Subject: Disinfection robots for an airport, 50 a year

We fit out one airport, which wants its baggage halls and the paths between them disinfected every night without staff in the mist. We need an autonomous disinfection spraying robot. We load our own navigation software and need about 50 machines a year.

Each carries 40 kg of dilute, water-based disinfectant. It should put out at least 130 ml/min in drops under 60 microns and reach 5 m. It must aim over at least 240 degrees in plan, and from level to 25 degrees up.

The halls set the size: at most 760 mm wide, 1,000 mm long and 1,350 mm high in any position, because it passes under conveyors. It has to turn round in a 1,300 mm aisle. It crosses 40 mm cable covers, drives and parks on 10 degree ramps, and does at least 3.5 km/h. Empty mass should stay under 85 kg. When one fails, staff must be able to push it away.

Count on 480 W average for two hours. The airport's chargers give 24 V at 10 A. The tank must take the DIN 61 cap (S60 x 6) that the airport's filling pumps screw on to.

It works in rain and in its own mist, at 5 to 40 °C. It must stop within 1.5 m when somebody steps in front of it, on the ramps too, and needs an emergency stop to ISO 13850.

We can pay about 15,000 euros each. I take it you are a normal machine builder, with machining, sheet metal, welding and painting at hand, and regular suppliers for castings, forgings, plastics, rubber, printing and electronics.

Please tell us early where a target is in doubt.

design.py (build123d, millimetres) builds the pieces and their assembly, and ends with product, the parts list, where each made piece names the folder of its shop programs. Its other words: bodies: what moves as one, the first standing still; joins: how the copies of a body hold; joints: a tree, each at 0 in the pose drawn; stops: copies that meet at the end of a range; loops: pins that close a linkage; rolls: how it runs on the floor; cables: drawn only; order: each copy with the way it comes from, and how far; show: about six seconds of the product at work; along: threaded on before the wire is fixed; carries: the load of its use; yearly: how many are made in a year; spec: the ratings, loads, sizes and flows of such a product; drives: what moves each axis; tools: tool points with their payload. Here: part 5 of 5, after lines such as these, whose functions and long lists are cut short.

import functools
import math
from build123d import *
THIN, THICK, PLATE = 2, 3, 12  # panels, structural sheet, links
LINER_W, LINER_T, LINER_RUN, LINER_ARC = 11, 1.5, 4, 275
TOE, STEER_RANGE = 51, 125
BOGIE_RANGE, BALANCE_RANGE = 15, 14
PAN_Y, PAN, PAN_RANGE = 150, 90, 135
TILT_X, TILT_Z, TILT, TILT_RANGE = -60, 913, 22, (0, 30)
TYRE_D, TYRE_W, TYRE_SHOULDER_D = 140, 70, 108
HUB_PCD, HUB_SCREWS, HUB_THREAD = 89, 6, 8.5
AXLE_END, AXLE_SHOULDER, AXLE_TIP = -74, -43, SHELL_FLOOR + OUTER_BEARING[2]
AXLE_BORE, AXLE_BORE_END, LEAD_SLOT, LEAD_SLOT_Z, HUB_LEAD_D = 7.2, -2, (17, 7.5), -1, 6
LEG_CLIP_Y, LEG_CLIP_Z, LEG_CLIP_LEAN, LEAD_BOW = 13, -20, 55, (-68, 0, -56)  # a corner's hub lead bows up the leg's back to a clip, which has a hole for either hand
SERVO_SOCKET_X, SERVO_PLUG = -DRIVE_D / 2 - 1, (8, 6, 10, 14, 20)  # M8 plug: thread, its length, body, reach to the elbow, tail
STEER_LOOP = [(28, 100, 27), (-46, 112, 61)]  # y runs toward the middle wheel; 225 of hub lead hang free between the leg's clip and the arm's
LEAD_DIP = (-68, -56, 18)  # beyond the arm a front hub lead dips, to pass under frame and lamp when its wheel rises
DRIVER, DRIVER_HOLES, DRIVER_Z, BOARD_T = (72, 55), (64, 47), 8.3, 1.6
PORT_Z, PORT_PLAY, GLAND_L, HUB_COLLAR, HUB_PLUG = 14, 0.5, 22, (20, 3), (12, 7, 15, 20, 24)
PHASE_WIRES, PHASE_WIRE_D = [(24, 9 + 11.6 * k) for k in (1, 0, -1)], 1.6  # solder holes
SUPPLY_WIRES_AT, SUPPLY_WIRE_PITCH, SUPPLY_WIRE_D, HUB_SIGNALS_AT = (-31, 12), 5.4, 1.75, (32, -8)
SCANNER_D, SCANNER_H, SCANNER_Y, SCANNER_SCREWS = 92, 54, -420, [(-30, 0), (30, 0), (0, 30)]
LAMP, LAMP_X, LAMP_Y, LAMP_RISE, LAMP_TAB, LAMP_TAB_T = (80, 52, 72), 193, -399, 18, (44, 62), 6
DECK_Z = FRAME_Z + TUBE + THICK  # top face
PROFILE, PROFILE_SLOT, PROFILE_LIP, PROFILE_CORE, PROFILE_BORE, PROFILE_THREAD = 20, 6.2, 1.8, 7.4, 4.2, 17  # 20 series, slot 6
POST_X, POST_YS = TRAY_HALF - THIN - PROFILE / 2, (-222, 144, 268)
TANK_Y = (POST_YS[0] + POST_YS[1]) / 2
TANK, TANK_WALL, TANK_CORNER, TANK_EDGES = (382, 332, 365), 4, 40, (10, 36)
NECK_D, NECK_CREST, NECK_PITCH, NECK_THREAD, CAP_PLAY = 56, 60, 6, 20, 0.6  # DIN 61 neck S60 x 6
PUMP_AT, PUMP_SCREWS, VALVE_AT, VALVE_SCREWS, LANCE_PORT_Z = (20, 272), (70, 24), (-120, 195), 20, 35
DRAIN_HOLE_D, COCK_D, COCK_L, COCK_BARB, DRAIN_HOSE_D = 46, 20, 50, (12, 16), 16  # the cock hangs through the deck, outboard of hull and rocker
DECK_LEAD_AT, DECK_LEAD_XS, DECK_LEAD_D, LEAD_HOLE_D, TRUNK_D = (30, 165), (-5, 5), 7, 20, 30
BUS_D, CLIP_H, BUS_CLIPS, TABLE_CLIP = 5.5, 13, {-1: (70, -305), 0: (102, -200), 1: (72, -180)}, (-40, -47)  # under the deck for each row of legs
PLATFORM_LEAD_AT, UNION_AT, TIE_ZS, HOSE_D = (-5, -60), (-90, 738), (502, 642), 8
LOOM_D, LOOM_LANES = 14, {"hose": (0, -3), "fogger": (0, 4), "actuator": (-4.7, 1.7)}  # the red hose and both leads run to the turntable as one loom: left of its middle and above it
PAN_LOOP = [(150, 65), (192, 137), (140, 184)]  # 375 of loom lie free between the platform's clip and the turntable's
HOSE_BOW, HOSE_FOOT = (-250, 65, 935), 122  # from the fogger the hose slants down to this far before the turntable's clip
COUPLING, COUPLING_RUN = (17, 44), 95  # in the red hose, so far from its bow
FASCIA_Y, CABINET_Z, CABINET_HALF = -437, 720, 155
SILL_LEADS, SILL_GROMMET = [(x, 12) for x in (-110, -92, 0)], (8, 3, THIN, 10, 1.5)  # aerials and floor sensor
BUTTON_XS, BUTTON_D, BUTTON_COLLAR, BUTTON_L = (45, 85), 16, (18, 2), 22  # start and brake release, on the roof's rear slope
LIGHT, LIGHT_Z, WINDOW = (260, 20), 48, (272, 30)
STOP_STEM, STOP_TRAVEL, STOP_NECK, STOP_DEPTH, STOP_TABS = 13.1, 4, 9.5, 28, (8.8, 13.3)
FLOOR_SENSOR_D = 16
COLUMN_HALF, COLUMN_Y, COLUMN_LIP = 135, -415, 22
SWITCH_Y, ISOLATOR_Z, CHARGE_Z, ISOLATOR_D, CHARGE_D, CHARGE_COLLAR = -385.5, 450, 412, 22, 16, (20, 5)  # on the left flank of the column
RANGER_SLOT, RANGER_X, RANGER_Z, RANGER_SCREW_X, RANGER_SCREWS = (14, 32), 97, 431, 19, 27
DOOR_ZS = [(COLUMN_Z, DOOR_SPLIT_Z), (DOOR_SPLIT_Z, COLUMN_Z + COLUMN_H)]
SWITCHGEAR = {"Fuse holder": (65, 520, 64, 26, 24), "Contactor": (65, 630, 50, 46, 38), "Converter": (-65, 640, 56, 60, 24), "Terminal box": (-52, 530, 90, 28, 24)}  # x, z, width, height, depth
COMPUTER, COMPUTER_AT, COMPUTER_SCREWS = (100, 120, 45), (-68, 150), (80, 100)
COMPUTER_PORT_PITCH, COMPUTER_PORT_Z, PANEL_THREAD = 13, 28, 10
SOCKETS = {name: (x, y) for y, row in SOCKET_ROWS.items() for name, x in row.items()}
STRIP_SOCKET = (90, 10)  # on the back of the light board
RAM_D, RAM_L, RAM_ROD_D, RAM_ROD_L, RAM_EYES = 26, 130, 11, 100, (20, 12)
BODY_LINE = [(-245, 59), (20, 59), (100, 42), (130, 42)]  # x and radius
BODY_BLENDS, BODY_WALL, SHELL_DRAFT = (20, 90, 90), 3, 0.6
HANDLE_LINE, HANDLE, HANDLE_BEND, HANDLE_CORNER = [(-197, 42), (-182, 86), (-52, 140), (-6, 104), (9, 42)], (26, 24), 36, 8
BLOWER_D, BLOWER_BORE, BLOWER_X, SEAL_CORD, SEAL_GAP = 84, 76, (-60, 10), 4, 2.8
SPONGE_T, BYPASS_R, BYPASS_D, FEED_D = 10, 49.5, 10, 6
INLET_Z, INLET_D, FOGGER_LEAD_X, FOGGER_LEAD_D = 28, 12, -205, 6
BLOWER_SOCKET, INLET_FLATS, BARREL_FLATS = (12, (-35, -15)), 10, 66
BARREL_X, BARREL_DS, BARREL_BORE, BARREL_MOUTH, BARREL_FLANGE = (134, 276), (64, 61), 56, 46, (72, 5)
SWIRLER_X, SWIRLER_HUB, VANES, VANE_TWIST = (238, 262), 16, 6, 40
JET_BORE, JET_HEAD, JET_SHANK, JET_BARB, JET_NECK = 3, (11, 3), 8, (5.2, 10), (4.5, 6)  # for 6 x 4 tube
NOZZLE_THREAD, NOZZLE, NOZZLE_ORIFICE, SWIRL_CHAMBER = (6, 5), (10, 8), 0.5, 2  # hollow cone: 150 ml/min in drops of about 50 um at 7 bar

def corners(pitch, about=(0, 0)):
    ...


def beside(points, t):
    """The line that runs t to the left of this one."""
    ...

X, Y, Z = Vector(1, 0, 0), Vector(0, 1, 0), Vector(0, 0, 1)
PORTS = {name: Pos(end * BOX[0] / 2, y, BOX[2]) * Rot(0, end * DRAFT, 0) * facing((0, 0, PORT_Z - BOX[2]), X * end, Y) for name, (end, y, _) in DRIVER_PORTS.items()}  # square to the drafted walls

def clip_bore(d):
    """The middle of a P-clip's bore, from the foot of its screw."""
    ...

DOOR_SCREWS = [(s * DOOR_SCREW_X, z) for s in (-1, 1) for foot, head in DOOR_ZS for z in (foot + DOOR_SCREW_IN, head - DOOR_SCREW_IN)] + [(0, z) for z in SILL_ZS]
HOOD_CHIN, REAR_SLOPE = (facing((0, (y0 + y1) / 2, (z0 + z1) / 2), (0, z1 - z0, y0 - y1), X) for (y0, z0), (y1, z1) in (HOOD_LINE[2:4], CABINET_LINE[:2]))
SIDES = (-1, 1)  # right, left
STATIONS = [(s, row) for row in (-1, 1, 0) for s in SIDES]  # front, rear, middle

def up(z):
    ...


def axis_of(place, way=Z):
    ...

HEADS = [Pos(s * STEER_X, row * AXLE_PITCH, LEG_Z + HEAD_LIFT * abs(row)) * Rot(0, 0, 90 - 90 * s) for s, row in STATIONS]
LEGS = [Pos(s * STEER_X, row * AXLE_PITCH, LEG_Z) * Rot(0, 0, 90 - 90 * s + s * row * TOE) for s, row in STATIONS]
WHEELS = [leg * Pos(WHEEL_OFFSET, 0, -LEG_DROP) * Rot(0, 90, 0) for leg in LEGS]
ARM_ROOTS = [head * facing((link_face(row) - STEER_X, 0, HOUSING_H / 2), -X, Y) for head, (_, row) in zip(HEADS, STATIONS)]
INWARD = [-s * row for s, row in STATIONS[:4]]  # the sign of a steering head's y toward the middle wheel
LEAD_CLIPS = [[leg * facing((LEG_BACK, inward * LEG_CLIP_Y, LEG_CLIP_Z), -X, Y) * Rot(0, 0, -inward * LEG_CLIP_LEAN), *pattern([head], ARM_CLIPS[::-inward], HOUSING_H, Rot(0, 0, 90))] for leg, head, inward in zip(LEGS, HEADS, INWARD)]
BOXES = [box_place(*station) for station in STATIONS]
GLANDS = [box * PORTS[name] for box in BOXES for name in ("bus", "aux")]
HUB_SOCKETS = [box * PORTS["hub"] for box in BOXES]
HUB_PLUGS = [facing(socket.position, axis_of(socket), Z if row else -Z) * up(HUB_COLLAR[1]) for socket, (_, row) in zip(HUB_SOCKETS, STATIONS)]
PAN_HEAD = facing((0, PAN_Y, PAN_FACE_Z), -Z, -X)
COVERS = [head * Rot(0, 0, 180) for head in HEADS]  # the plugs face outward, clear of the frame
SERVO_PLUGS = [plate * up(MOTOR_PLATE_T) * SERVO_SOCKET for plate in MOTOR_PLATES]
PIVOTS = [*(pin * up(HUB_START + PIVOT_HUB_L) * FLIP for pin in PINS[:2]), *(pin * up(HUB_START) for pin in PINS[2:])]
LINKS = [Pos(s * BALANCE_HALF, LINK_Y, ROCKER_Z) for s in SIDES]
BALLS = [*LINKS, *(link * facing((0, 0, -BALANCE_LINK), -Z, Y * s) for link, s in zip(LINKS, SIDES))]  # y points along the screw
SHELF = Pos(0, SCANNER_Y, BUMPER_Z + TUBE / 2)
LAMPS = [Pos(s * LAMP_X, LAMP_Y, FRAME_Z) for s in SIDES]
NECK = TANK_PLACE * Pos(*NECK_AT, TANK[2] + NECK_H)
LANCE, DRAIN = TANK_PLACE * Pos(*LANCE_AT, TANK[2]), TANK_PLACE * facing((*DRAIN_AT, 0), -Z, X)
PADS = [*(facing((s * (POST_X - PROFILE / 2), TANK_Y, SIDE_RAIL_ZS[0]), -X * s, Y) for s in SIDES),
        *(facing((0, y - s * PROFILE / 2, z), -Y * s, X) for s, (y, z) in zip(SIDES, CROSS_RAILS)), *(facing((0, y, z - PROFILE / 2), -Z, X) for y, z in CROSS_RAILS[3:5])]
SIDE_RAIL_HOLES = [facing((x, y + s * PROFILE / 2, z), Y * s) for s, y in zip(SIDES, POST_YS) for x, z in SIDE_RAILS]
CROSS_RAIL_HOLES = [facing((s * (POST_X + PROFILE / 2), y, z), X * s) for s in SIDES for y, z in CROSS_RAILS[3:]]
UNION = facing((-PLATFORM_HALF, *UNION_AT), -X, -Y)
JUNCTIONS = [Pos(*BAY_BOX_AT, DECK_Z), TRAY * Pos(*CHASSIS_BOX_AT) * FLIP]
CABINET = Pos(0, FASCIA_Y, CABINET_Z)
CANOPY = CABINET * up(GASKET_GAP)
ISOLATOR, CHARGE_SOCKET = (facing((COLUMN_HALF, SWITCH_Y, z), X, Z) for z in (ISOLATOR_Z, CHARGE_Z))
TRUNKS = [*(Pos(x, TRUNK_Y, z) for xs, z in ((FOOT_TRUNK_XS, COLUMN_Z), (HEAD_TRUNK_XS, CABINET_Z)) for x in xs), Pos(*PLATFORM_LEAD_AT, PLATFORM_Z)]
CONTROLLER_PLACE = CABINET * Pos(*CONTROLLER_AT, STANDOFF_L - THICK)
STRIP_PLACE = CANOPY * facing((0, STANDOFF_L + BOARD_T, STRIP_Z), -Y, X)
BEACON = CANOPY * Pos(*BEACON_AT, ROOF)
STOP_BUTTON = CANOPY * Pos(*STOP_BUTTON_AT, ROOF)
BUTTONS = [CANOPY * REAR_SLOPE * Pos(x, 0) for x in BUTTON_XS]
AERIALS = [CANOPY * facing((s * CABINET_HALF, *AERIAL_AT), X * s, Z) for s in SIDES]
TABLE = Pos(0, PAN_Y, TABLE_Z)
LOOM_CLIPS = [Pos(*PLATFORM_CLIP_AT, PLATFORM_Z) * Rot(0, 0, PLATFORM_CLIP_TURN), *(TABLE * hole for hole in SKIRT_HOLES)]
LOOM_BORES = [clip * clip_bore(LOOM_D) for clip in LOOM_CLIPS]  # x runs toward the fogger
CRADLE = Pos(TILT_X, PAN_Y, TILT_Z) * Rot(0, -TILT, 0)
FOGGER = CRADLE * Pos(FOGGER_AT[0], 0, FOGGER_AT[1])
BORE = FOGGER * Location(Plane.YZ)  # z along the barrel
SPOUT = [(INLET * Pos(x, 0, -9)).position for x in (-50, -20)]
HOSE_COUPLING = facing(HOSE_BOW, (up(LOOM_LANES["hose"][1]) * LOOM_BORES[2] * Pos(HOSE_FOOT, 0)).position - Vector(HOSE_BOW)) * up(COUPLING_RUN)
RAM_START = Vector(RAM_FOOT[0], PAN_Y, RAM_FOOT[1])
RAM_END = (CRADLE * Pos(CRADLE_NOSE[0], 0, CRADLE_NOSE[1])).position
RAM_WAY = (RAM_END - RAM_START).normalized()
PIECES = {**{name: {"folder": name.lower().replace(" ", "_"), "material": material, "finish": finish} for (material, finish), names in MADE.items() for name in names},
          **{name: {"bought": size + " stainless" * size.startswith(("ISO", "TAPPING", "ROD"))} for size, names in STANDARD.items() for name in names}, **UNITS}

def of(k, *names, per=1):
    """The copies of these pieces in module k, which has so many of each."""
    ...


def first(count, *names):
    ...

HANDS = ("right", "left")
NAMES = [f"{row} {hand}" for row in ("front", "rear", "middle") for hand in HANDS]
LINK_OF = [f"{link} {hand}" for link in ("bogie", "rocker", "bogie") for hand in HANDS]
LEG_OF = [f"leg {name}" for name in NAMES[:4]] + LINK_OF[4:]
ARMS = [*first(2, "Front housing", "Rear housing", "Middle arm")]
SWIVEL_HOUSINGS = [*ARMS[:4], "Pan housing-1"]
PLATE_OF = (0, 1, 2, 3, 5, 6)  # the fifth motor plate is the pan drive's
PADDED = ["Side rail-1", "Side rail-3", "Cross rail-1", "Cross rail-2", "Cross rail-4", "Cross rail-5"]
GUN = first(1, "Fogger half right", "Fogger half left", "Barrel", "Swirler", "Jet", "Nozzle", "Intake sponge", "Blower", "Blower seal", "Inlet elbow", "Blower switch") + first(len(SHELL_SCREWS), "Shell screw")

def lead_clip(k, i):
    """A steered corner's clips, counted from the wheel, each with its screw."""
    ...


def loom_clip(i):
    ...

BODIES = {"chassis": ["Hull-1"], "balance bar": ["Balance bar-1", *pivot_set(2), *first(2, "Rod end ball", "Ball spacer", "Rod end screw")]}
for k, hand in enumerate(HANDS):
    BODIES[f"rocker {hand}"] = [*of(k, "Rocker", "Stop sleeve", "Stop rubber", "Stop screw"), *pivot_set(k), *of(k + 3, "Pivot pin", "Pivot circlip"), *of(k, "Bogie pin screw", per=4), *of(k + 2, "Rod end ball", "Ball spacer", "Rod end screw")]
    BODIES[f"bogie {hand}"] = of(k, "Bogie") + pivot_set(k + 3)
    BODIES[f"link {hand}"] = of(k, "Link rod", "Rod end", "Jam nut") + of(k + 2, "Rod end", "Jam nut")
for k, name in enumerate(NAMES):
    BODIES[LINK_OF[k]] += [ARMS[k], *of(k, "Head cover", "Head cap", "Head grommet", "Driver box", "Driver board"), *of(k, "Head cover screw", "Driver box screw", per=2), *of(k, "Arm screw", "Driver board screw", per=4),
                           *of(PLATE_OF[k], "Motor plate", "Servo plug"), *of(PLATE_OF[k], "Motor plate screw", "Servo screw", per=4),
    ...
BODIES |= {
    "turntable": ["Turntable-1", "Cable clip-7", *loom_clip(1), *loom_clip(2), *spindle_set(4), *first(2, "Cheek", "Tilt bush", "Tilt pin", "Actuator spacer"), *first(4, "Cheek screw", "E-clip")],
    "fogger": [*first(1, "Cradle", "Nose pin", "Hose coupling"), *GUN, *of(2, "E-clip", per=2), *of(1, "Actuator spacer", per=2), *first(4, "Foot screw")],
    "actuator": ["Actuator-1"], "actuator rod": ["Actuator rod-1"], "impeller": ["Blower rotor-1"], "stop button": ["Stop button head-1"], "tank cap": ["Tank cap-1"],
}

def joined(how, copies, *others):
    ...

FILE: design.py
# Welds are TIG. The glue is retaining compound in the hubs, rubber adhesive under the tyres, sealant in the cabinet, and their own backing on edge, stop disc, gaskets, pads, membranes and clips.
JOINS = [
    *joined("weld", first(5, "Cross tube"), *first(2, "Frame rail")), *joined("weld", first(2, "Lamp tab"), "Cross tube-1"),
    *joined("weld", ["Cross tube-2", "Cross tube-3", "Cross tube-4", "Hull wall-1"], "Hull-1"),
    *joined("weld", first(2, "Bumper arm"), "Bumper-1", "Scanner shelf-1"), *joined("weld", ["Column base-1", "Electronics plate-1"], "Column-1"),
    *joined("weld", first(1, "Cabinet side right", "Cabinet side left"), "Cabinet front-1", "Cabinet tail-1"), ["Cabinet tail-1", "Cabinet front-1", "weld"],
    *joined("weld", ["Cabinet sill-1"], *first(1, "Cabinet front", "Cabinet side right", "Cabinet side left")), *joined("weld", ["Door sill-2", "Door sill-3"], "Column-1"),
    ["Door sill-1", "Column base-1", "weld"], ["Door sill-4", "Electronics plate-1", "weld"], *([*of(k + 8, "Door nut"), *of(k, "Door sill"), "press"] for k in range(4)),
    *joined("press", first(2, "Hatch stud") + first(4, "Bumper nut"), "Hull-1"), *joined("press", first(2, "Bumper plug"), "Bumper-1"), ["Safety edge-1", "Bumper-1", "glue"],
    *joined("press", first(4, "Tray rear nut"), "Tray rear-1"), *joined("press", first(4, "Junction nut"), "Deck-1"), ["Deck seal-1", "Deck-1", "press"], *joined("press", first(1, "Metering valve nut", "Loom clip nut"), "Platform-1"),
    *joined("press", first(4, "Column nut"), "Column base-1"), *joined("press", first(8, "Door nut") + first(8, "Switchgear nut") + first(2, "Standoff"), "Column-1"),
    *joined("press", first(6, "Standoff")[2:], "Electronics plate-1"), *joined("press", of(2, "Standoff", per=3), "Cabinet front-1"),
    *joined("press", of(0, "Cabinet nut", per=2), "Cabinet side right-1"), *joined("press", of(1, "Cabinet nut", per=2), "Cabinet side left-1"),
    ["Light window-1", "Cabinet front-1", "glue"], ["Stop disc-1", "Cabinet front-1", "glue"], ["Floor sensor-1", "Sensor hood-1", "glue"], ["Door gasket-1", "Column-1", "glue"], ["Cabinet gasket-1", "Electronics plate-1", "glue"],
    *([*of(k, "Vent membrane"), f"Cabinet side {hand}-1", "glue"] for k, hand in enumerate(HANDS)),
    *joined("press", ["Suction lance-1", "Tank-1"], "Tank bush-1"), *joined("press", ["Drain cock-1", "Tank-1"], "Tank bush-2"), ["Tank-1", "Deck-1", "rests"],
    *([*of(k, "Tank pad"), rail, "glue"] for k, rail in enumerate(PADDED)),
    *joined("clamp", of(0, "Cable tie", per=2), "Post-1"), *joined("clamp", of(1, "Cable tie", per=2), "Post-2"),
    *joined("glue", first(6, "Cable clip"), "Deck-1"), ["Cable clip-7", "Turntable-1", "glue"],
    *([*of(k, *pair), "press"] for k in range(2) for pair in (("Tilt bush", "Cheek"), ("Post cap", "Front post"))),
]
for k in range(5):
    JOINS += [*joined("press", of(k, "Pivot bush", per=2), *of(k, "Pivot hub")), *joined("press", of(k, "Spindle seal"), SWIVEL_HOUSINGS[k])]
for k in range(6):
    JOINS += [*joined("glue", of(k, "Tyre", "Magnet ring", "Encoder ring"), *of(k, "Hub shell")), *joined("glue", of(k, "Stator", "Brake coil"), *of(k, "Axle")),
              [*of(k, "Shell bearing outer", "Hub shell"), "press"], *joined("press", of(k, "Cover bearing outer", "Hub seal"), *of(k, "Hub cover")),
              [*of(k, "Head cap", "Head cover"), "press"], [*of(k, "Lead sleeve", "Axle"), "press"], [*of(k, "Driver gasket"), *of(k % 2, "Rocker" if STATIONS[k][1] > 0 else "Bogie"), "glue"]]


def joint(name, kind, on, moves, where, way, span=None, **more):
    return {"name": name, "type": kind, "on": on, "moves": moves, "at": list(where), "axis": list(way), **({"range": span} if span else {}), **more}


STRAIGHT = {f"steer {name}": -s * row * TOE for name, (s, row) in zip(NAMES[:4], STATIONS)}
JOINTS = [
    joint("balance", "hinge", "chassis", "balance bar", PIVOTS[2].position, Y, [-BALANCE_RANGE, BALANCE_RANGE]),
    *(joint(f"rocker {hand}", "hinge", "chassis", f"rocker {hand}", PIVOTS[k].position, X) for k, hand in enumerate(HANDS)),
    *(joint(f"bogie {hand}", "hinge", f"rocker {hand}", f"bogie {hand}", PIVOTS[k + 3].position, X, [-BOGIE_RANGE, BOGIE_RANGE]) for k, hand in enumerate(HANDS)),
    *(joint(f"link {hand}", "ball", "balance bar", f"link {hand}", LINKS[k].position, Z) for k, hand in enumerate(HANDS)),
    *(joint(name, "hinge", LINK_OF[k], LEG_OF[k], HEADS[k].position, Z, [ahead - STEER_RANGE, ahead + STEER_RANGE]) for k, (name, ahead) in enumerate(STRAIGHT.items())),
    *(joint(f"wheel {name}", "hinge", LEG_OF[k], f"wheel {name}", WHEELS[k].position, axis_of(WHEELS[k]) * STATIONS[k][0]) for k, name in enumerate(NAMES)),
    joint("pan", "hinge", "chassis", "turntable", PAN_HEAD.position, Z, [-PAN_RANGE - PAN, PAN_RANGE - PAN]),
    joint("tilt", "hinge", "turntable", "fogger", CRADLE.position, -Y, [angle - TILT for angle in TILT_RANGE]),
    joint("actuator swing", "hinge", "turntable", "actuator", RAM_START, -Y),
    joint("actuator stroke", "slide", "actuator", "actuator rod", RAM_START + RAM_WAY * RAM_L, RAM_WAY),
    joint("blower", "hinge", "fogger", "impeller", (BORE * up(sum(BLOWER_X) / 2)).position, axis_of(BORE)),
    joint("stop", "slide", "chassis", "stop button", STOP_BUTTON.position, -Z, [0, STOP_TRAVEL]),
    joint("tank cap", "screw", "chassis", "tank cap", NECK.position, Z, [0, 1080], pitch=NECK_PITCH, comes_out=True),
]
DRIVES = [
    *({"joint": f"wheel {name}", "by": of(k, "Stator", "Magnet ring"), "rated": 3, "peak": 8, "speed": 900, "brake": True} for k, name in enumerate(NAMES)),
    *({"joint": name, "by": of(k, "Servo", "Servo shaft"), "rated": 5, "peak": 10, "speed": 90} for k, name in enumerate(STRAIGHT)),
    {"joint": "pan", "by": of(4, "Servo", "Servo shaft"), "rated": 5, "peak": 10, "speed": 30},
    {"joint": "tilt", "by": ["Actuator-1", "Actuator rod-1"], "rated": 8, "peak": 8.4, "speed": 5.8, "brake": True},  # 120 N on a lever of 70 to 79 mm; no brake, but a screw that locks itself
    {"joint": "blower", "by": ["Blower-1", "Blower rotor-1"], "rated": 0.1, "peak": 0.15, "speed": 120000},
]


def put(copies, way=None, travel=40):
    step = {"put": [copies] if isinstance(copies, str) else copies}
    return step if way is None else {**step, "from": [round(v, 6) for v in way], "travel": travel}


def group(name, *steps):
    return {"group": name, "steps": list(steps)}


def both_sides(name, per=1, way=X, travel=40):
    return [put(of(k, name, per=per), way * s, travel) for k, s in enumerate(SIDES)]


def wheel_steps(k):
    out, keys = axis_of(WHEELS[k]), axis_of(WHEELS[k], Y)
    return [group(f"axle {k}", put(of(k, "Axle")), put(of(k, "Key", per=2), keys), put(of(k, "Stator", "Stator winding"), out, 50), put(of(k, "Brake coil", "Brake disc"), -out, 70)),
            group(f"cover {k}", put(of(k, "Hub cover")), put(of(k, "Cover bearing outer", "Cover bearing inner"), out), put(of(k, "Hub seal"), -out)),
            group(f"wheel {k}", put(of(k, "Hub shell")), put(of(k, "Shell bearing outer", "Shell bearing inner"), -out, 90), *(put(of(k, name), -out, 90) for name in ("Encoder ring", "Magnet ring", "Tyre")),
                  put(f"@axle {k}", -out, 90), put(f"@cover {k}", -out, 60), put(of(k, "Hub screw", per=HUB_SCREWS), -out), put(of(k, "Torque arm"), -out), put(of(k, "Lead sleeve"), -out, 70))]


def drive_group(k, copies, way):
    return group(f"drive {k}", put(of(k, "Motor plate")), put(copies, way), put(of(k, "Servo screw", per=4), -way))


def swivel_steps(k, carrier, way):
    """Bearings, spindle and servo go into a housing; the spindle is screwed to what it turns first."""
    rings = [of(2 * k + i, "Spindle bearing outer", "Spindle bearing inner") for i in range(2)]
    return [drive_group(k, of(k, "Servo", "Servo shaft"), way),
            group(f"spindle {k}", put(carrier), put(of(k, "Spindle"), way), put(of(k, "Spindle screw", per=4), way, 60)),
            group(f"swivel {k}", put(SWIVEL_HOUSINGS[k]), put(of(k, "Spindle seal"), -way), put(rings[0], way), put(rings[1], way),
                  put(f"@spindle {k}", -way, 50), put(of(k, "Spindle nut"), way), put(of(k, "Bearing spacer"), way), put(f"@drive {k}", way), put(of(k, "Motor plate screw", per=4), way, 100))]


def leg_steps(k):
    out, outboard, side = axis_of(WHEELS[k]), axis_of(COVERS[k], -X), axis_of(COVERS[k], Y)
    if k < 4:
        ahead, start = swivel_steps(k, of(k, "Leg"), Z), [put(f"@swivel {k}")]
    else:
        ahead = [drive_group(k + 1, of(k - 4, "Braking resistor"), Z)]
        start = [put(ARMS[k]), put(of(k, "Leg"), -Z), put(of(k - 4, "Leg screw", per=4), Z, 60), put(f"@drive {k + 1}", Z), put(of(k + 1, "Motor plate screw", per=4), Z, 100)]
    return [*wheel_steps(k), *ahead,
            group(f"leg {k}", *start, put(of(k, "Head cover"), Z, 100), put(of(2 * k, "Head cover screw"), -side), put(of(2 * k + 1, "Head cover screw"), side),
                  put(of(k, "Head grommet"), outboard), put(of(PLATE_OF[k], "Servo plug"), outboard), put(of(k, "Head cap"), Z),
                  put(f"@wheel {k}", out, 90), *(put(of(k, name), -out) for name in ("Torque arm screw", "Axle washer", "Axle nut"))),
            group(f"driver {k}", put(of(k, "Driver box")), put(of(k, "Driver gland", per=2), axis_of(GLANDS[2 * k])), put(of(k, "Driver gland nut", per=2), -axis_of(GLANDS[2 * k])),
                  put(of(k, "Hub socket"), axis_of(HUB_SOCKETS[k])), {"put": of(k, "Hub socket nut"), "path": [list(axis_of(HUB_SOCKETS[k]) * -6), list(axis_of(BOXES[k]) * 40)]},
                  put(of(k, "Driver board"), axis_of(BOXES[k])), put(of(k, "Driver board screw", per=4), axis_of(BOXES[k])))]


def fit_clip(copies, place):
    *clip, screw = copies
    return [put(clip, axis_of(place), 20), put(screw, axis_of(place), 20)]


def hang_leg(k):
    clips = [step for i, place in enumerate(LEAD_CLIPS[k]) for step in fit_clip(lead_clip(k, i), place)] if k < 4 else []
    return [*(put(copies, -axis_of(BOXES[k])) for copies in (of(k, "Driver gasket"), f"@driver {k}", of(k, "Driver box screw", per=2))),
            put(f"@leg {k}", -axis_of(ARM_ROOTS[k])), put(of(k, "Arm screw", per=4), axis_of(ARM_ROOTS[k])), put(of(k, "Hub plug"), axis_of(HUB_SOCKETS[k])), *clips]


def fit_hub(k):
    way = axis_of(PIVOTS[k])
    return [put(of(k, "Pivot hub"), way), put(of(k, "Pivot hub screw", per=4), way), put(of(2 * k, "Pivot bush"), -way), put(of(2 * k + 1, "Pivot bush"), way)]


def side_steps(k):
    out = X * SIDES[k]
    return [group(f"link {k}", put(of(k, "Link rod")), put(of(k, "Jam nut"), Z), put(of(k + 2, "Jam nut"), -Z), put(of(k, "Rod end", "Rod end ball"), Z), put(of(k + 2, "Rod end", "Rod end ball"), -Z)),
            group(f"bogie {k}", put(of(k, "Bogie")), *fit_hub(k + 3), *hang_leg(k), *hang_leg(k + 4)),
            group(f"side {k}", put(of(k, "Rocker")), *fit_hub(k), put(of(k + 3, "Pivot pin"), out), put(of(k, "Bogie pin screw", per=4), out, 70), *hang_leg(k + 2),
                  put(of(k + 2, "Ball spacer"), -out), put(f"@link {k}", -out), put(of(k + 2, "Rod end screw"), -out),
                  put(f"@bogie {k}", out, 60), put(of(k + 3, "Pivot circlip"), out), put(of(k, "Stop sleeve", "Stop rubber"), out), put(of(k, "Stop screw"), out)),
            put(f"@side {k}", out, 150), put(of(k, "Pivot circlip"), out, 6)]


ORDER = [
    put("Frame rail-1"), put(first(5, "Cross tube"), X), put("Frame rail-2", X), put(first(2, "Lamp tab"), -Z), put("Hull-1", -Z), put("Hull wall-1", Y),
    put(first(2, "Hatch stud"), Z), *both_sides("Bumper nut", 2, -X),
    put("Pivot pin-3", Y), put(of(2, "Hull pin screw", per=4), Y), put(first(4, "Hull pin nut"), -Y),
    *(put(of(k, "Stop sleeve", "Stop rubber"), Y) for k in (2, 3)), put(of(1, "Stop screw", per=2), Y), put(first(2, "Stop nut"), -Y),
    put("Cross beam-1", Z, 120), put(first(2, "Beam shim"), Z, 120), *both_sides("Pivot pin"), *both_sides("Hull pin screw", 4),
    group("deck", put("Deck-1"), *both_sides("Junction nut", 2, Z), put(["Pump-1", "Solenoid valve-1", "Terminal box-2"], Z), put("Deck seal-1", Z, 15), put(["Terminal box-3", *first(6, "Pump bay screw", "Cable clip")], -Z), *both_sides("Junction screw", 2, -Z)),
    put("@deck", Z), put(first(4, "Post") + first(2, "Front post"), Z), put(first(6, "Post screw"), -Z), put(first(2, "Slot nut"), Z, 400), put(first(2, "Post cap"), Z),
    *both_sides("Side rail", 2), *both_sides("Rail washer", 4, Y), *both_sides("Side rail screw", 4, Y), put(first(3, "Cross rail"), Z, 370), *(put(of(k, "Tank pad"), axis_of(PADS[k])) for k in range(4)),
    group("tank", put("Tank-1"), put("Tank bush-1", Z, 15), put("Tank bush-2", -Z, 15), put("Suction lance-1", Z, 380)), put("@tank", Z, 470),
    *(step for k in (4, 5) for step in (group(f"top rail {k}", put(PADDED[k]), put(of(k, "Tank pad"), -Z)), put(f"@top rail {k}", Z, 130))),
    group("stay", put("Cross rail-6"), put("Slot nut-3", -X, 90), put("Slot nut-4", X, 90)), put("@stay", -Y), put(first(2, "Stay spacer"), Z),
    *(put(of(len(SIDE_RAIL_HOLES) + k, "Rail washer"), axis_of(hole)) for k, hole in enumerate(CROSS_RAIL_HOLES)), *both_sides("Cross rail screw", 3),
    group("column", put("Column base-1"), put("Column-1", Z), put("Electronics plate-1", Z), *(put(sill, Y) for sill in first(4, "Door sill")),
          *({"put": of(k + 8, "Door nut"), "path": [[0, -10, 0], [0, 0, -30 * s], [0, 70, 0]]} for k, s in enumerate(SIDES * 2)), put(first(4, "Trunk grommet"), Z, 15),
          *({"put": of(k, "Column nut", per=2), "path": [[0, 0, 30], [-30 * s, 0, 0], [0, 70, 0]]} for k, s in enumerate(SIDES)),
          *({"put": of(k, "Door nut", per=4), "path": [[0, -10, 0], [-30 * s, 0, 0], [0, 70, 0]]} for k, s in enumerate(SIDES)), put(first(8, "Switchgear nut") + first(2, "Standoff"), -Y), put(first(6, "Standoff")[2:], -Z),
          put("Depth camera-1", Y, 60), put(first(2, "Standoff screw"), Y, 60),
          *({"put": of(k, "Range sensor"), "path": [[0, 15, 0], [-30 * s, 0, 0], [0, 50, 0]]} for k, s in enumerate(SIDES)), put(first(4, "Range sensor screw"), -Y),
          put(first(1, *SWITCHGEAR), Y, 60), put(first(8, "Switchgear screw"), Y, 60),
          put(["Computer-1", "Controller board-1"], Z), put(first(4, "Computer screw"), -Z), put(first(6, "Standoff screw")[2:], Z),
          put(first(1, "Main switch", "Charging socket", "Charging socket cap"), X), {"put": first(1, "Main switch nut", "Charging socket nut"), "path": [[-36, 0, 0], [-20, 0, -12], [0, 60, 0]]},
          put("Door gasket-1", Y), put("Cabinet gasket-1", Z, 70)),
    put("@column", Z), put(first(4, "Column screw"), -Z), put(first(2, "Stay screw"), Z),
    group("hood", put("Sensor hood-1"), put("Floor sensor-1", axis_of(HOOD_CHIN))),
    group("cabinet", put("Cabinet front-1"), put("Cabinet side right-1", -X), put(["Cabinet tail-1", "Cabinet sill-1"], X, 320), put("Cabinet side left-1", X), put(first(4, "Cabinet nut"), Z),
          put(first(3, "Sill grommet"), -Z, 15), *both_sides("Vent membrane", 1, -X), put(first(2, "Push button"), axis_of(REAR_SLOPE)), put(first(2, "Push button nut"), -axis_of(REAR_SLOPE)),
          put(of(2, "Standoff", per=3), -Y), {"put": ["Light window-1"], "turn": {"at": [WINDOW[0] / 2, FASCIA_Y + THIN + THICK, 0], "axis": [0, 0, 1], "angle": -30}, "path": [[-15, 40, 0], [0, 0, -330]]},
          {"put": ["Light board-1"], "path": [[0, 26, 0], [0, 0, -330]]}, put(of(2, "Standoff screw", per=3), Y), put("@hood", -Y), put(first(2, "Hood screw"), Y),
          put(first(1, "Beacon", "Beacon lens", "Beacon ring"), Z), put(first(3, "Beacon screw"), -Z), put("Stop disc-1", Z), put(["Stop button-1", "Stop button head-1"], Z), put("Stop button nut-1", -Z), put("Stop button contacts-1", -Z),
          *both_sides("Aerial"), *both_sides("Aerial nut", 1, -X)),
    put("Tray side right-1", -X, 90), put("Tray side left-1", X, 90), *both_sides("Panel screw", 3), *both_sides("Low panel screw"),
    group("tray rear", put("Tray rear-1"), *both_sides("Tray rear nut", 2, -X)), put("@tray rear", Y, 60), *both_sides("Tray rear screw", 2),
    {"put": first(4, "Cable tie"), "in_place": "tied"},
    *(put(of(k, "Lamp", "Lamp lens"), -Y) for k in range(2)), put(first(2, "Lamp screw"), -Z),
    group("bumper", put("Bumper-1"), put(first(2, "Bumper arm"), Y), put("Scanner shelf-1", Z), *both_sides("Bumper plug"), put("Safety edge-1", -Y),
          put(["Scanner-1", "Scanner window-1"], Z), put(first(3, "Scanner screw"), -Z)),
    put("@bumper", -Y, 90), *both_sides("Bumper screw", 2),
    put("Battery-1", -Y, 760), put(first(4, "Battery screw"), -Z), put("Hatch-1", -Y, 80), put(first(2, "Hatch nut"), -Z),

    *(step for k in range(6) for step in leg_steps(k)), *side_steps(0), *side_steps(1), put("Drain cock-1", -Z),
    group("balance", put("Balance bar-1"), *fit_hub(2)), put("@balance", Y, 110), put("Pivot circlip-3", Y), put(first(2, "Ball spacer"), Z, 25), put(first(2, "Rod end screw"), -Y),
    group("table", put("Turntable-1"), put(first(2, "Cheek"), Z), put(first(4, "Cheek screw"), -Z), *both_sides("Tilt bush", 1, -Y, 12), put("Cable clip-7", Z)),
    *swivel_steps(4, "@table", -Z),
    group("platform", put("Platform-1"), put("Metering valve nut-1", X), put("Loom clip nut-1", -Z), put("Metering valve-1", -X), put("Metering valve screw-1", -X), put("Trunk grommet-5", Z, 15), put("@swivel 4", Z, 110), put(first(4, "Pan housing screw"), -Z), put("Servo plug-5", X)),
    put("@platform", Z, 110), put(first(4, "Platform screw"), Z), {**put("Tank cap-1", Z, NECK_THREAD + 4), "lead": NECK_PITCH, "at": list(NECK.position)}, put("@cabinet", Z, 350),
    *({"put": of(k, "Cabinet screw", per=2), "path": [[0, 0, -20], [0, -25, 0], [150 * s, 0, 0]]} for k, s in enumerate(SIDES)),
    {"put": ["Lower door-1"], "path": [[0, 20, 0], [0, 0, 180], [400, 0, 0]]}, {"put": ["Door-1"], "path": [[0, 10, 0], [400, 0, 0]]},
    *({"put": of(k, "Door screw"), "path": [[0, 30, 0], [0, 0, sum(DOOR_ZS[1]) / 2 - z]]} for k, (_, z) in enumerate(DOOR_SCREWS)),
    group("fogger", put("Cradle-1"), put([*GUN, "Blower rotor-1"], axis_of(FOGGER)), put(first(4, "Foot screw"), -axis_of(FOGGER))),
    put(["Actuator-1", "Actuator rod-1"], RAM_WAY), put(first(2, "Actuator spacer"), X), put("Tilt pin-2", -Y, 80), put("@fogger", Z, 60), put("Tilt pin-1", -Y, 80),
    put(of(1, "Actuator spacer", per=2), -Z), put("Nose pin-1", -Y, 60), put(first(6, "E-clip"), -X, 15), put("Hose coupling-1", -X),
    *(step for i, place in enumerate(LOOM_CLIPS) for step in fit_clip(loom_clip(i), place)),
]


# ---------------------------------------------------------------- cables and hoses


def on(place, *points):
    return [(place * Pos(*p)).position for p in points]


def cable(d, *stretches, finish="black rubber"):
    """Each stretch is a body and its corner points. Corners are rounded as widely as they allow, up to eight diameters."""
    path = [(body, Vector(p)) for body, *points in stretches for p in points]
    runs = [b - a for (_, a), (_, b) in zip(path, path[1:])]
    ways = [run.normalized() for run in runs]
    cuts = [0, *(math.tan(math.radians(a.get_angle(b)) / 2) for a, b in zip(ways, ways[1:])), 0]
    radii = [min(8 * d, (run.length - 1) / max(a + b, 0.01)) for run, a, b in zip(runs, cuts, cuts[1:])]
    through = [(*path[0], ways[0])]
    for k, (body, p) in enumerate(path[1:-1]):
        cut = min(radii[k:k + 2]) * cuts[k + 1]
        through += [(body, p - ways[k] * cut, ways[k]), (body, p + ways[k + 1] * cut, ways[k + 1])][:2 if cut > 0.1 else 1]
    return {"d": d, "finish": finish, "through": [[body, [round(v, 2) for v in p], [round(v, 4) for v in way]] for body, p, way in [*through, (*path[-1], ways[-1])]]}


def fixed(d, *points):
    return cable(d, ["chassis", *points])


def lane(x, y, *heights):
    return [(x, y, z) for z in heights]


def socket(name, *heights, x=0):
    """Down into one of the controller's sockets."""
    place = (CONTROLLER_PLACE * Pos(*SOCKETS[name], BOARD_T)).position
    return lane(place.X + x, place.Y, *heights, place.Z)


def port(k, ahead):
    """Into one of the computer's sockets, counted from the middle."""
    return on(CABINET * Pos(*COMPUTER_AT), *((k * COMPUTER_PORT_PITCH, -COMPUTER[1] / 2 - 3 - y, COMPUTER_PORT_Z) for y in (ahead, 0)))


def terminal(name, x, z, depth=12):
    """From height z straight to a terminal on top of a switchgear unit or beneath it."""
    middle, level, _, high, _ = SWITCHGEAR[name]
    return lane(middle + x, COLUMN_Y + THIN + depth, z, level + math.copysign(high / 2, z - level))


def gland(k, name, outside):
    """From outside a driver box in through one of its glands; the cores are soldered to the board."""
    return on(BOXES[k] * PORTS[name], *((0, 0, z) for z in (GLAND_L + outside, GLAND_L, -PANEL_THREAD)))


def tail(place, plug, *beyond):
    """Points in line with an angled plug's lead."""
    return on(place, *((plug[-1] + x, 0, plug[-2]) for x in beyond))


def steering_loop(k):
    """A corner's hub lead from its bow through the leg's clip, and from there over the arm. The loop is held by the clips alone, and winds round the head as the leg steers."""
    inward, half = INWARD[k], LINER_W / 2
    leg, near, far = (clip * clip_bore(HUB_LEAD_D) for clip in LEAD_CLIPS[k])

    def along(bore, *xs):
        return on(bore, *((inward * x, 0) for x in xs))

    *loop, dip = on(HEADS[k], *((x, inward * y, z) for x, y, z in (*STEER_LOOP, LEAD_DIP)))
    onward = [*along(far, -17), dip] if STATIONS[k][1] < 0 else along(far, -26)
    return [*on(LEGS[k], LEAD_BOW), *along(leg, -20, -half, half, 20)], [*loop, *along(near, 26, half), *along(far, -half), *onward]


def stations(curve, step=20):
    count = round(curve.length / step)
    return [curve @ (k / count) for k in range(1, count)]


def loom(name, before, beyond):
    """One of the loom's lines, from before the platform's clip to beyond the turntable's second.
    The loop is held by the clips alone: it rolls on the platform and winds on the skirt as the head pans. Its spiral wrap is left undrawn"""
    (left, above), half = LOOM_LANES[name], LINER_W / 2
    grips, ways = [on(bore, (-half, 0), (half, 0)) for bore in LOOM_BORES], [axis_of(bore, X) for bore in LOOM_BORES]
    loop = Spline(grips[0][1], *((*p, grips[0][1].Z) for p in PAN_LOOP), grips[1][0], tangents=ways[:2])
    wound = TangentArc(grips[1][1], grips[2][0], tangent=ways[1])
    lying = [*on(LOOM_BORES[0], (-before, 0)), *grips[0], *stations(loop)]
    turning = [*grips[1], *stations(wound), *grips[2], *on(LOOM_BORES[2], (beyond, 0))]
    line = [(*q, p.Z + above) for p, q in zip(lying + turning, beside([(p.X, p.Y) for p in lying + turning], left))]
    return ["chassis", *line[:len(lying)]], ["turntable", *line[len(lying):]]


def leg_cables(k):
    """The hub lead, the servo's or resistor's lead, the leg's bus, and the hub socket's wires."""
    (s, row), link = STATIONS[k], LINK_OF[k]

    def side(*points):
        return [(s * x, y, z) for x, y, z in points]

    axle = on(WHEELS[k], (0, 19.5, 4.4), (0, 0, 4.4), (0, 0, AXLE_END), (0, 0, AXLE_END - 22))
    bow, loop = steering_loop(k) if row else ([], [])
    into = tail(HUB_PLUGS[k], HUB_PLUG, 0)[0]
    over = (into.X, into.Y, loop[-1].Z if row else TYRE_D / 2)
    lead = tail(SERVO_PLUGS[PLATE_OF[k]], SERVO_PLUG, 0, 25)
    lead.append(lead[-1] - Y * 45 * (row or 1))
    down = {-1: side((216, -275, 219), (180, -250, 266), (150, -222, 262)), 0: side((226, -92, 211)), 1: side((216, 275, 219), (176, 255, 260), (190, 185, 210))}[row]
    clip = [(BUS_CLIPS[row][0] + x, BUS_CLIPS[row][1], 312) for x in (-3, 3)]
    way = {-1: [["chassis", *side((36, -274, 312), (36, -305, 312), *clip, (104, -305, 312), (104, -262, 312), (120, -215, 270))], [link, *side((120, -222, 190))]],
           0: [["chassis", *side((36, -246, 312), (36, -200, 312), *clip, (155, -200, 312), (215, -200, 265))], [link, *side((215, -130, 225))]],
           1: [["chassis", *side((22, -246, 312), (22, -180, 312), *clip, (118, -180, 312), (118, -140, 292), (118, -10, 292))], [link, *side((118, 60, 292), (118, 130, 228), (165, 180, 228), (165, 215, 200))]]}[row]
    return [cable(HUB_LEAD_D, [LEG_OF[k], *axle, *bow], [link, *loop, over, into]),
            cable(4, [link, *lead, *down, *gland(k, "aux", 20)]),
            cable(BUS_D, *way, [link, *gland(k, "bus", 36)]),
            *(cable(1.5, [link, *on(HUB_SOCKETS[k], (y, 0, -8), (y, 0, -12)), *on(BOXES[k], (*pad, PORT_Z + 5), (*pad, DRIVER_Z + BOARD_T))]) for y, pad in zip((4.5, 1.5, -1.5, -4.5), [*PHASE_WIRES, HUB_SIGNALS_AT]))]


def riser(x):
    """Up the back of the left middle post, through its ties."""
    return lane(POST_X + x, POST_YS[1] + (PROFILE + HOSE_D) / 2, TIE_ZS[0] - 50, TIE_ZS[1] + 30)


BAY, UNDER = JUNCTIONS
DECK_LEADS = [(DECK_LEAD_AT[0] + x, DECK_LEAD_AT[1]) for x in DECK_LEAD_XS]
SILL_LANES = [(x, FASCIA_Y + y) for x, y in SILL_LEADS]
STOP_WIRES = [on(STOP_BUTTON, (x, y, -STOP_DEPTH - 6), (x, y, -STOP_DEPTH - 30)) for x, y in corners(STOP_TABS)]
SUCTION, DELIVERY = (on(Pos(*PUMP_AT, DECK_Z), (-79, y, 36), (x, y, 36)) for x, y in ((-190, 15), (-198, -15)))
HOSE_Y = POST_YS[1] - (PROFILE + HOSE_D) / 2

# Rails
#   Battery, 24 V, 60 Ah, with its own 80 A fuse: main switch, 70 A fuse, contactor; the return goes straight to terminal box 1 (10 mm2).
#   Charging, 10 A: from the capped socket to the pack's own 15 A fuse and diode, so that the socket's pins are dead (2 x 1.5 mm2).
#   Drive rail, 24 V, 17 A in work and 60 A peak: from the contactor to terminal box 1, on to box 3 under the deck (2 x 6 mm2, 50 A fuse) and to box 2 in the pump bay (2 x 2.5 mm2, 20 A fuse).
#   Logic rail, 24 V, 6.2 A at most: taken ahead of the contactor; feeds the controller (5.2 A, 7.5 A fuse, 4 x 0.5 mm2) and the converter (1 A, 3 A fuse).
#   12 V, 5 A from the converter: computer and, through it, the scanner. 5 V, 1 A from the controller's regulator: small sensors.
# Stop chain
#   Stop button, safety edge and the controller's latch relay lie in series; once broken, only the start button closes the latch again. The scanner's stop field follows it.
#   The chain feeds two more relays, which the processor's watchdog also drops. One powers pump, valve, tilt bridge and, through the stop button's second contact, the contactor's coil.
#   The other powers the brake rail (1.8 A), which the rolling motors cannot feed. While the release button is held, the logic rail opens the brakes for pushing.
#   The scanner stops the robot from full speed; the edge guards only the creep of 0.1 m/s at which the field is shortened. The processor reads edge, field and spray power.
# Loads
#   Six hub motors (2.8 A, 7.5 A peak), their Hall sensors, encoders and brakes (0.3 A): the leg's driver board, by the hub lead through the axle (3 x 0.75 + 9 x 0.14 mm2).
#   Four steering servos (1 A peak) and two braking resistors (2.4 A): the driver board's second lead. Each board's bus plugs into box 3: 24 V (2 x 1 mm2, 10 A fuse), CAN and brake rail.
#   Pan servo (1 A, 3 A fuse) and blower (10 A, 15 A fuse, enabled by the handle's switch): power from box 2; the servo's CAN and the blower's speed come there by the spray cable.
#   Tilt actuator (1 A) with its potentiometer, pump (0.9 A), valve (0.2 A) and level switch: the controller's bridge, switches and inputs, by the spray cable (14 cores) and box 2.
#   Lamps (0.8 A), safety edge, stop field, brake rail and CAN: the controller, by the chassis cable (12 cores) and box 3.
#   Buttons, beacon, light strip, range and floor sensors: the controller. Camera, scanner, aerials: the computer.
CABLES = [
    fixed(7, (53, -203, 178), (53, -230, 178), (53, -230, 223), (53, -165, 223), (51, -165, 284), *lane(51, -392, 284, 312, ISOLATOR_Z - 5), *on(ISOLATOR, (-5, 3, -34))),
    fixed(7, *on(ISOLATOR, (5, 0, -34), (5, 0, -60)), *terminal("Fuse holder", 10, 490)),
    fixed(7, (67, -203, 178), (67, -230, 178), (82, -230, 224), (82, -148, 224), (-39, -148, 250), (-39, -200, 272), *lane(-39, -391, 272, 300, 470), *terminal("Terminal box", 13, 500)),
    fixed(6, (-55, -203, 180), (-55, -225, 180), (-55, -225, 222), (-55, -170, 222), (-55, -170, 260), *lane(-48, -396, 260, 300, 435), (-10, -404, 435), (58, -404, 435), *on(CHARGE_SOCKET, (0, 0, -56), (0, 0, -18))),
    fixed(7, terminal("Fuse holder", 10, 570)[1], terminal("Contactor", 10, 570)[1]),
    fixed(7, *terminal("Contactor", -15, 578)[::-1], *terminal("Terminal box", 8, 578)),
    fixed(3, *terminal("Fuse holder", -22, 560, 6)[::-1], *terminal("Terminal box", 19, 560, 6)),
    fixed(4, terminal("Terminal box", -28, 570)[1], terminal("Converter", -15, 570)[1]),
    fixed(9, *terminal("Terminal box", -2, 500)[::-1], *lane(-50, -386, 470, 320, 287), (-12, -322, 287), (-12, -295, 312), (-12, -274, 312)),
    fixed(DECK_LEAD_D, *on(UNDER, (0, -14, 12), (0, -110, 12)), (0, -130, 290), (25, -60, 290), *lane(*DECK_LEADS[0], 290, 322, 336, 385), *on(BAY, (-20, 6, 57), (-20, 6, 24))),
    fixed(6, (12, -274, 312), (12, -300, 312), (25, -325, 292), *lane(41, -382, 292, 316, 420), *lane(20, -381, 490, 776), *socket("chassis", 776)),
    fixed(DECK_LEAD_D, *on(BAY, (-30, -7, 24), (-30, -7, 48)), *lane(*DECK_LEADS[1], 376, 336, 322, 290), (35, -60, 290), (49, -130, 293), *lane(49, -381.5, 293, 316, 430), *lane(27, -385, 500, 768), *socket("spray", 768)),
    fixed(5, *terminal("Terminal box", 19, 562, 20)[::-1], *lane(13, -384, 610, 784), *socket("supply", 784)),
    fixed(3, *lane(-RANGER_X, -408, 449.5, 470), (14, -408, 470), *lane(14, -392, 520, 792), *socket("ranger right", 792)),
    fixed(3, *lane(RANGER_X, -408, 449.5, 470), (22, -408, 470), *lane(22, -393, 520, 800), *socket("ranger left", 800)),
    fixed(4, *terminal("Converter", 15, 682)[::-1], *lane(-26, -386, 700, 724), *port(2, 36)),
    fixed(4, *lane(-14, -406, 384, 410), (-14, -384, 450), *lane(-14, -384, 748), *port(3, 14)),
    fixed(4, *on(SHELF * up(THICK), (0, SCANNER_D / 2 + 6, 12), (0, SCANNER_D / 2 + 26, 12)), (38, -348, 265), (38, -372, 280), *lane(38, -392, 300, 395), *lane(4, -392, 440, 660), *lane(-17, -394, 695, 762), (-55, -394, 748), *port(1, 30)),
    fixed(3, *terminal("Contactor", -15, 680, 30)[::-1], (30, -372, 680), (-20, -372, 680), *lane(-22, -379, 705, 808), *socket("stop", 808, x=9)),
    *(fixed(2, *wire, *socket("stop", 814 + 3 * k, x=5 * k - 9)) for k, wire in enumerate(STOP_WIRES)),
    *(fixed(3, *on(button, (0, 0, -BUTTON_L), (0, 0, -BUTTON_L - 20)), *socket("buttons", 800, x=2.5 * s)) for button, s in zip(BUTTONS, SIDES)),
    fixed(3, *port(0, 14)[::-1], (-68, -364, 780), *socket("serial", 780)),
    fixed(3, *on(AERIALS[0], (0, 0, -PANEL_THREAD), (0, 0, -45)), *lane(*SILL_LANES[0], 690, 748), *port(-3, 20)),
    fixed(3, *on(AERIALS[1], (0, 0, -PANEL_THREAD), (0, 0, -30)), (125, -419, 690), (-60, -419, 690), *lane(*SILL_LANES[1], 690, 748), *port(-2, 20)),
    fixed(3, *on(CANOPY * HOOD_CHIN, (0, FLOOR_SENSOR_D / 2, -10), (0, FLOOR_SENSOR_D / 2 + 10, -10)), (0, -456, 509), *lane(*SILL_LANES[2], 509, 745), (0, -360, 745), (10, -300, 756), *socket("floor", 756)),
    fixed(3, *on(STRIP_PLACE, (*STRIP_SOCKET, 0), (*STRIP_SOCKET, -40)), *socket("strip", 788)),
    fixed(3, *on(BEACON, (0, 0, 0), (0, 0, -60)), *socket("beacon", 800)),
    *(fixed(3.5, *on(LAMPS[k], (0, LAMP[1] / 2 - 12, LAMP_RISE), (0, LAMP[1] / 2 - 12, 5)), (s * 150, -385, 305), (s * 135, -380, 292), (s * 135, -330, 292), (s * 112, -290, 292), (s * 75, -270, 308), (s * 45, -270, 308)) for k, s in enumerate(SIDES)),
    fixed(3, *lane(-114, -465, 211.5, 200), (-114, -400, 200), (-114, -345, 262), (-80, -300, 275), (-80, -252, 308), (-45, -252, 308)),
    fixed(3, *on(SHELF * up(THICK), (-4.5, SCANNER_D / 2 + 6, 12), (-4.5, SCANNER_D / 2 + 40, 12)), (0, -300, 312), (0, -274, 312)),
    *(lead for k in range(6) for lead in leg_cables(k)),
    fixed(4, *on(BAY, (-10, 14, 12), (-10, 40, 12)), *on(Pos(*PUMP_AT, DECK_Z), (95, 0, 36), (65, 0, 36))),
    fixed(3, *on(BAY, (-30, 14, 12), (-30, 30, 12)), (-60, 230, 340), *on(Pos(*VALVE_AT, DECK_Z), (55, 0, 46), (24, 0, 46))),
    fixed(3, *on(BAY, (10, -7, 24), (10, -7, 60)), *riser(-8), (160, 120, 722), *on(LANCE, (90, 0, LANCE_PORT_Z + 3), (18, 0, LANCE_PORT_Z + 3))),
    fixed(4, *on(BAY, (20, 0, 24), (20, 0, 60)), *riser(-4.2), (175, PAN_Y, 750), *tail(SERVO_PLUGS[4], SERVO_PLUG, 19, 0)),
    cable(4, ["chassis", *on(BAY, (30, 0, 24), (30, 0, 60)), *riser(0.3), (190, 168, 760), *on(TRUNKS[4], *lane(4, -3, -30, 12))], *loom("actuator", 25, 72),
          ["turntable", *on(TABLE, (-72, TABLE_CLIP[1], CLIP_H), (*TABLE_CLIP, CLIP_H), (-5, TABLE_CLIP[1], CLIP_H))],
          ["actuator", *(RAM_START + RAM_WAY * 40 + Y * y for y in (TABLE_CLIP[1], -RAM_D / 2))]),
    cable(FOGGER_LEAD_D, ["chassis", *on(BAY, (40, 0, 24), (40, 0, 60)), *riser(6), (195, 190, 760), *on(TRUNKS[4], *lane(-4, 1, -30, 16))], *loom("fogger", 25, 70),
          ["fogger", *on(FOGGER, (-222, 0, -118), *lane(FOGGER_LEAD_X, 0, -80, -56, -32), (-150, 0, -32), (-110, -1.7, -BYPASS_R), (BLOWER_SOCKET[1][0], -1.7, -BYPASS_R))]),
    cable(3, ["fogger", *on(FOGGER, (-70, 0, 129), *((x, 0, z) for x, z in HANDLE_LINE[1::-1]), (-190, 25, 10), (-150, 12, -30), (-122, 3, -40), (-102, 3, -BYPASS_R), (BLOWER_SOCKET[1][0], 3, -BYPASS_R))]),
    # Hoses: lance, pump, solenoid valve, metering valve, inlet elbow, jet; the drain hose ends between the left wheels, over a pan or a floor gully
    cable(HOSE_D, ["chassis", *on(LANCE, (0, 18, LANCE_PORT_Z), (0, 125, LANCE_PORT_Z)), (-100, 166, 470), (-170, 230, 460), (-170, 310, 460), (-190, 330, 390), *SUCTION[::-1]], finish="white plastic"),
    cable(HOSE_D, ["chassis", *DELIVERY, *on(Pos(*VALVE_AT, DECK_Z), (-58, 0, 16), (-28, 0, 16))], finish="white plastic"),
    fixed(HOSE_D, *on(Pos(*VALVE_AT, DECK_Z), (28, 0, 16), (56, 0, 16)), (-64, 143, 344), (-170, 143, 344), (-191, HOSE_Y, 370), (-191, HOSE_Y - 3, 440), *lane(-POST_X, HOSE_Y, 475, 650, 694), (-POST_X, 40, 694), (-233, 0, 696), *on(UNION, (-40, -8, 7), (-14, -8, 7))),
    cable(HOSE_D, ["chassis", *on(UNION, (14, -8, 7), (125, -8, 7), (125, 62, 12))], *loom("hose", 250, HOSE_FOOT), ["fogger", *on(HOSE_COUPLING, (0, 0, COUPLING[1] / 2)), HOSE_BOW, *SPOUT], finish="#e8505a plastic"),
    cable(FEED_D, ["fogger", *on(FOGGER, (BODY_LINE[0][0] + BODY_WALL + 8, 0, INLET_Z), (-170, 0, INLET_Z), (-110, 0, BYPASS_R), (32, 0, BYPASS_R), (120, 0, 0), (sum(SWIRLER_X) / 2 - JET_BARB[1], 0, 0))], finish="white plastic"),
    fixed(DRAIN_HOSE_D, *on(DRAIN, (0, 0, COCK_L + COCK_BARB[1]), (0, 0, 100)), (250, 150, 165)),
]


def in_bore(radius, x):
    return list((BORE * Pos(0, radius, x)).position)


def travel(distance):
    """Straight ahead: the steered wheels keep pace with the middle ones."""
    return {"roll": distance, **{f"wheel {name}": round(math.degrees(2 * distance / TYRE_D), 1) for name in NAMES[:4]}}


product = {
    "name": "Six-wheeled disinfection spraying robot",
    "yearly": 50,
    "pieces": PIECES,
    "bodies": BODIES,
    "joins": JOINS,
    "joints": JOINTS,
    "stops": [*({"joint": f"bogie {hand}", "at": s * BOGIE_RANGE, "between": of(k, "Bogie", "Stop rubber")} for k, hand in enumerate(HANDS) for s in SIDES),
              *({"joint": "balance", "at": s * BALANCE_RANGE, "between": ["Balance bar-1", *of(k + 2, "Stop rubber")]} for k, s in enumerate(SIDES))],
    "loops": [*({"between": [f"link {hand}", f"rocker {hand}"], "type": "ball", "at": list(BALLS[k + 2].position), "axis": [1, 0, 0]} for k, hand in enumerate(HANDS)),
              {"between": ["actuator rod", "fogger"], "at": list(RAM_END), "axis": [0, 1, 0]}],
    "drives": DRIVES,
    "rolls": {"along": [0, -1, 0], "wheels": [[f"wheel {NAMES[k]}", *of(k, "Tyre")] for k in (4, 5)]},
    "tools": [{"on": "Tank-1", "at": [0, TANK_Y, DECK_Z + TANK[2] / 2], "payload_kg": 40}, {"on": "Nozzle-1", "at": list((BORE * up(BARREL_X[1])).position), "payload_kg": 0}],
    "carries": [{"on": ["Deck-1"], "newtons": 400}],
    "cables": CABLES,
    "order": ORDER,
    "show": [
        {"move": {**STRAIGHT, "tilt": -TILT}, "seconds": 1},
        {"light": True, "seconds": 0.3},
        {"move": {**travel(400), "pan": -PAN, "tilt": TILT_RANGE[1] - TILT, "blower": 3600}, "seconds": 1.8, "steady": True},
        {"move": {**travel(800), "pan": -2 * PAN, "tilt": -TILT / 2, "blower": 7200}, "seconds": 1.8, "steady": True},
        {"move": {**dict.fromkeys(STRAIGHT, 0), "pan": 0, "tilt": 0, "blower": 10800}, "seconds": 1.6},
    ],
    "spec": {"grams": 72400, "volts": 24, "watts": 480, "run_hours": 2,
             "flows": [{"of": "air", "bar": 0.02, "in": in_bore(0, BODY_LINE[2][0]), "out": in_bore(SWIRLER_HUB, BARREL_X[1] - 2), "bore": 8},
                       {"of": "water", "bar": 7, "in": in_bore(0, sum(SWIRLER_X) / 2 - JET_BARB[1] + 1), "out": in_bore(0, SWIRLER_X[1] + JET_HEAD[1] + NOZZLE[1] - 0.2), "bore": 0.4}]},  # the liquid is dilute disinfectant
}
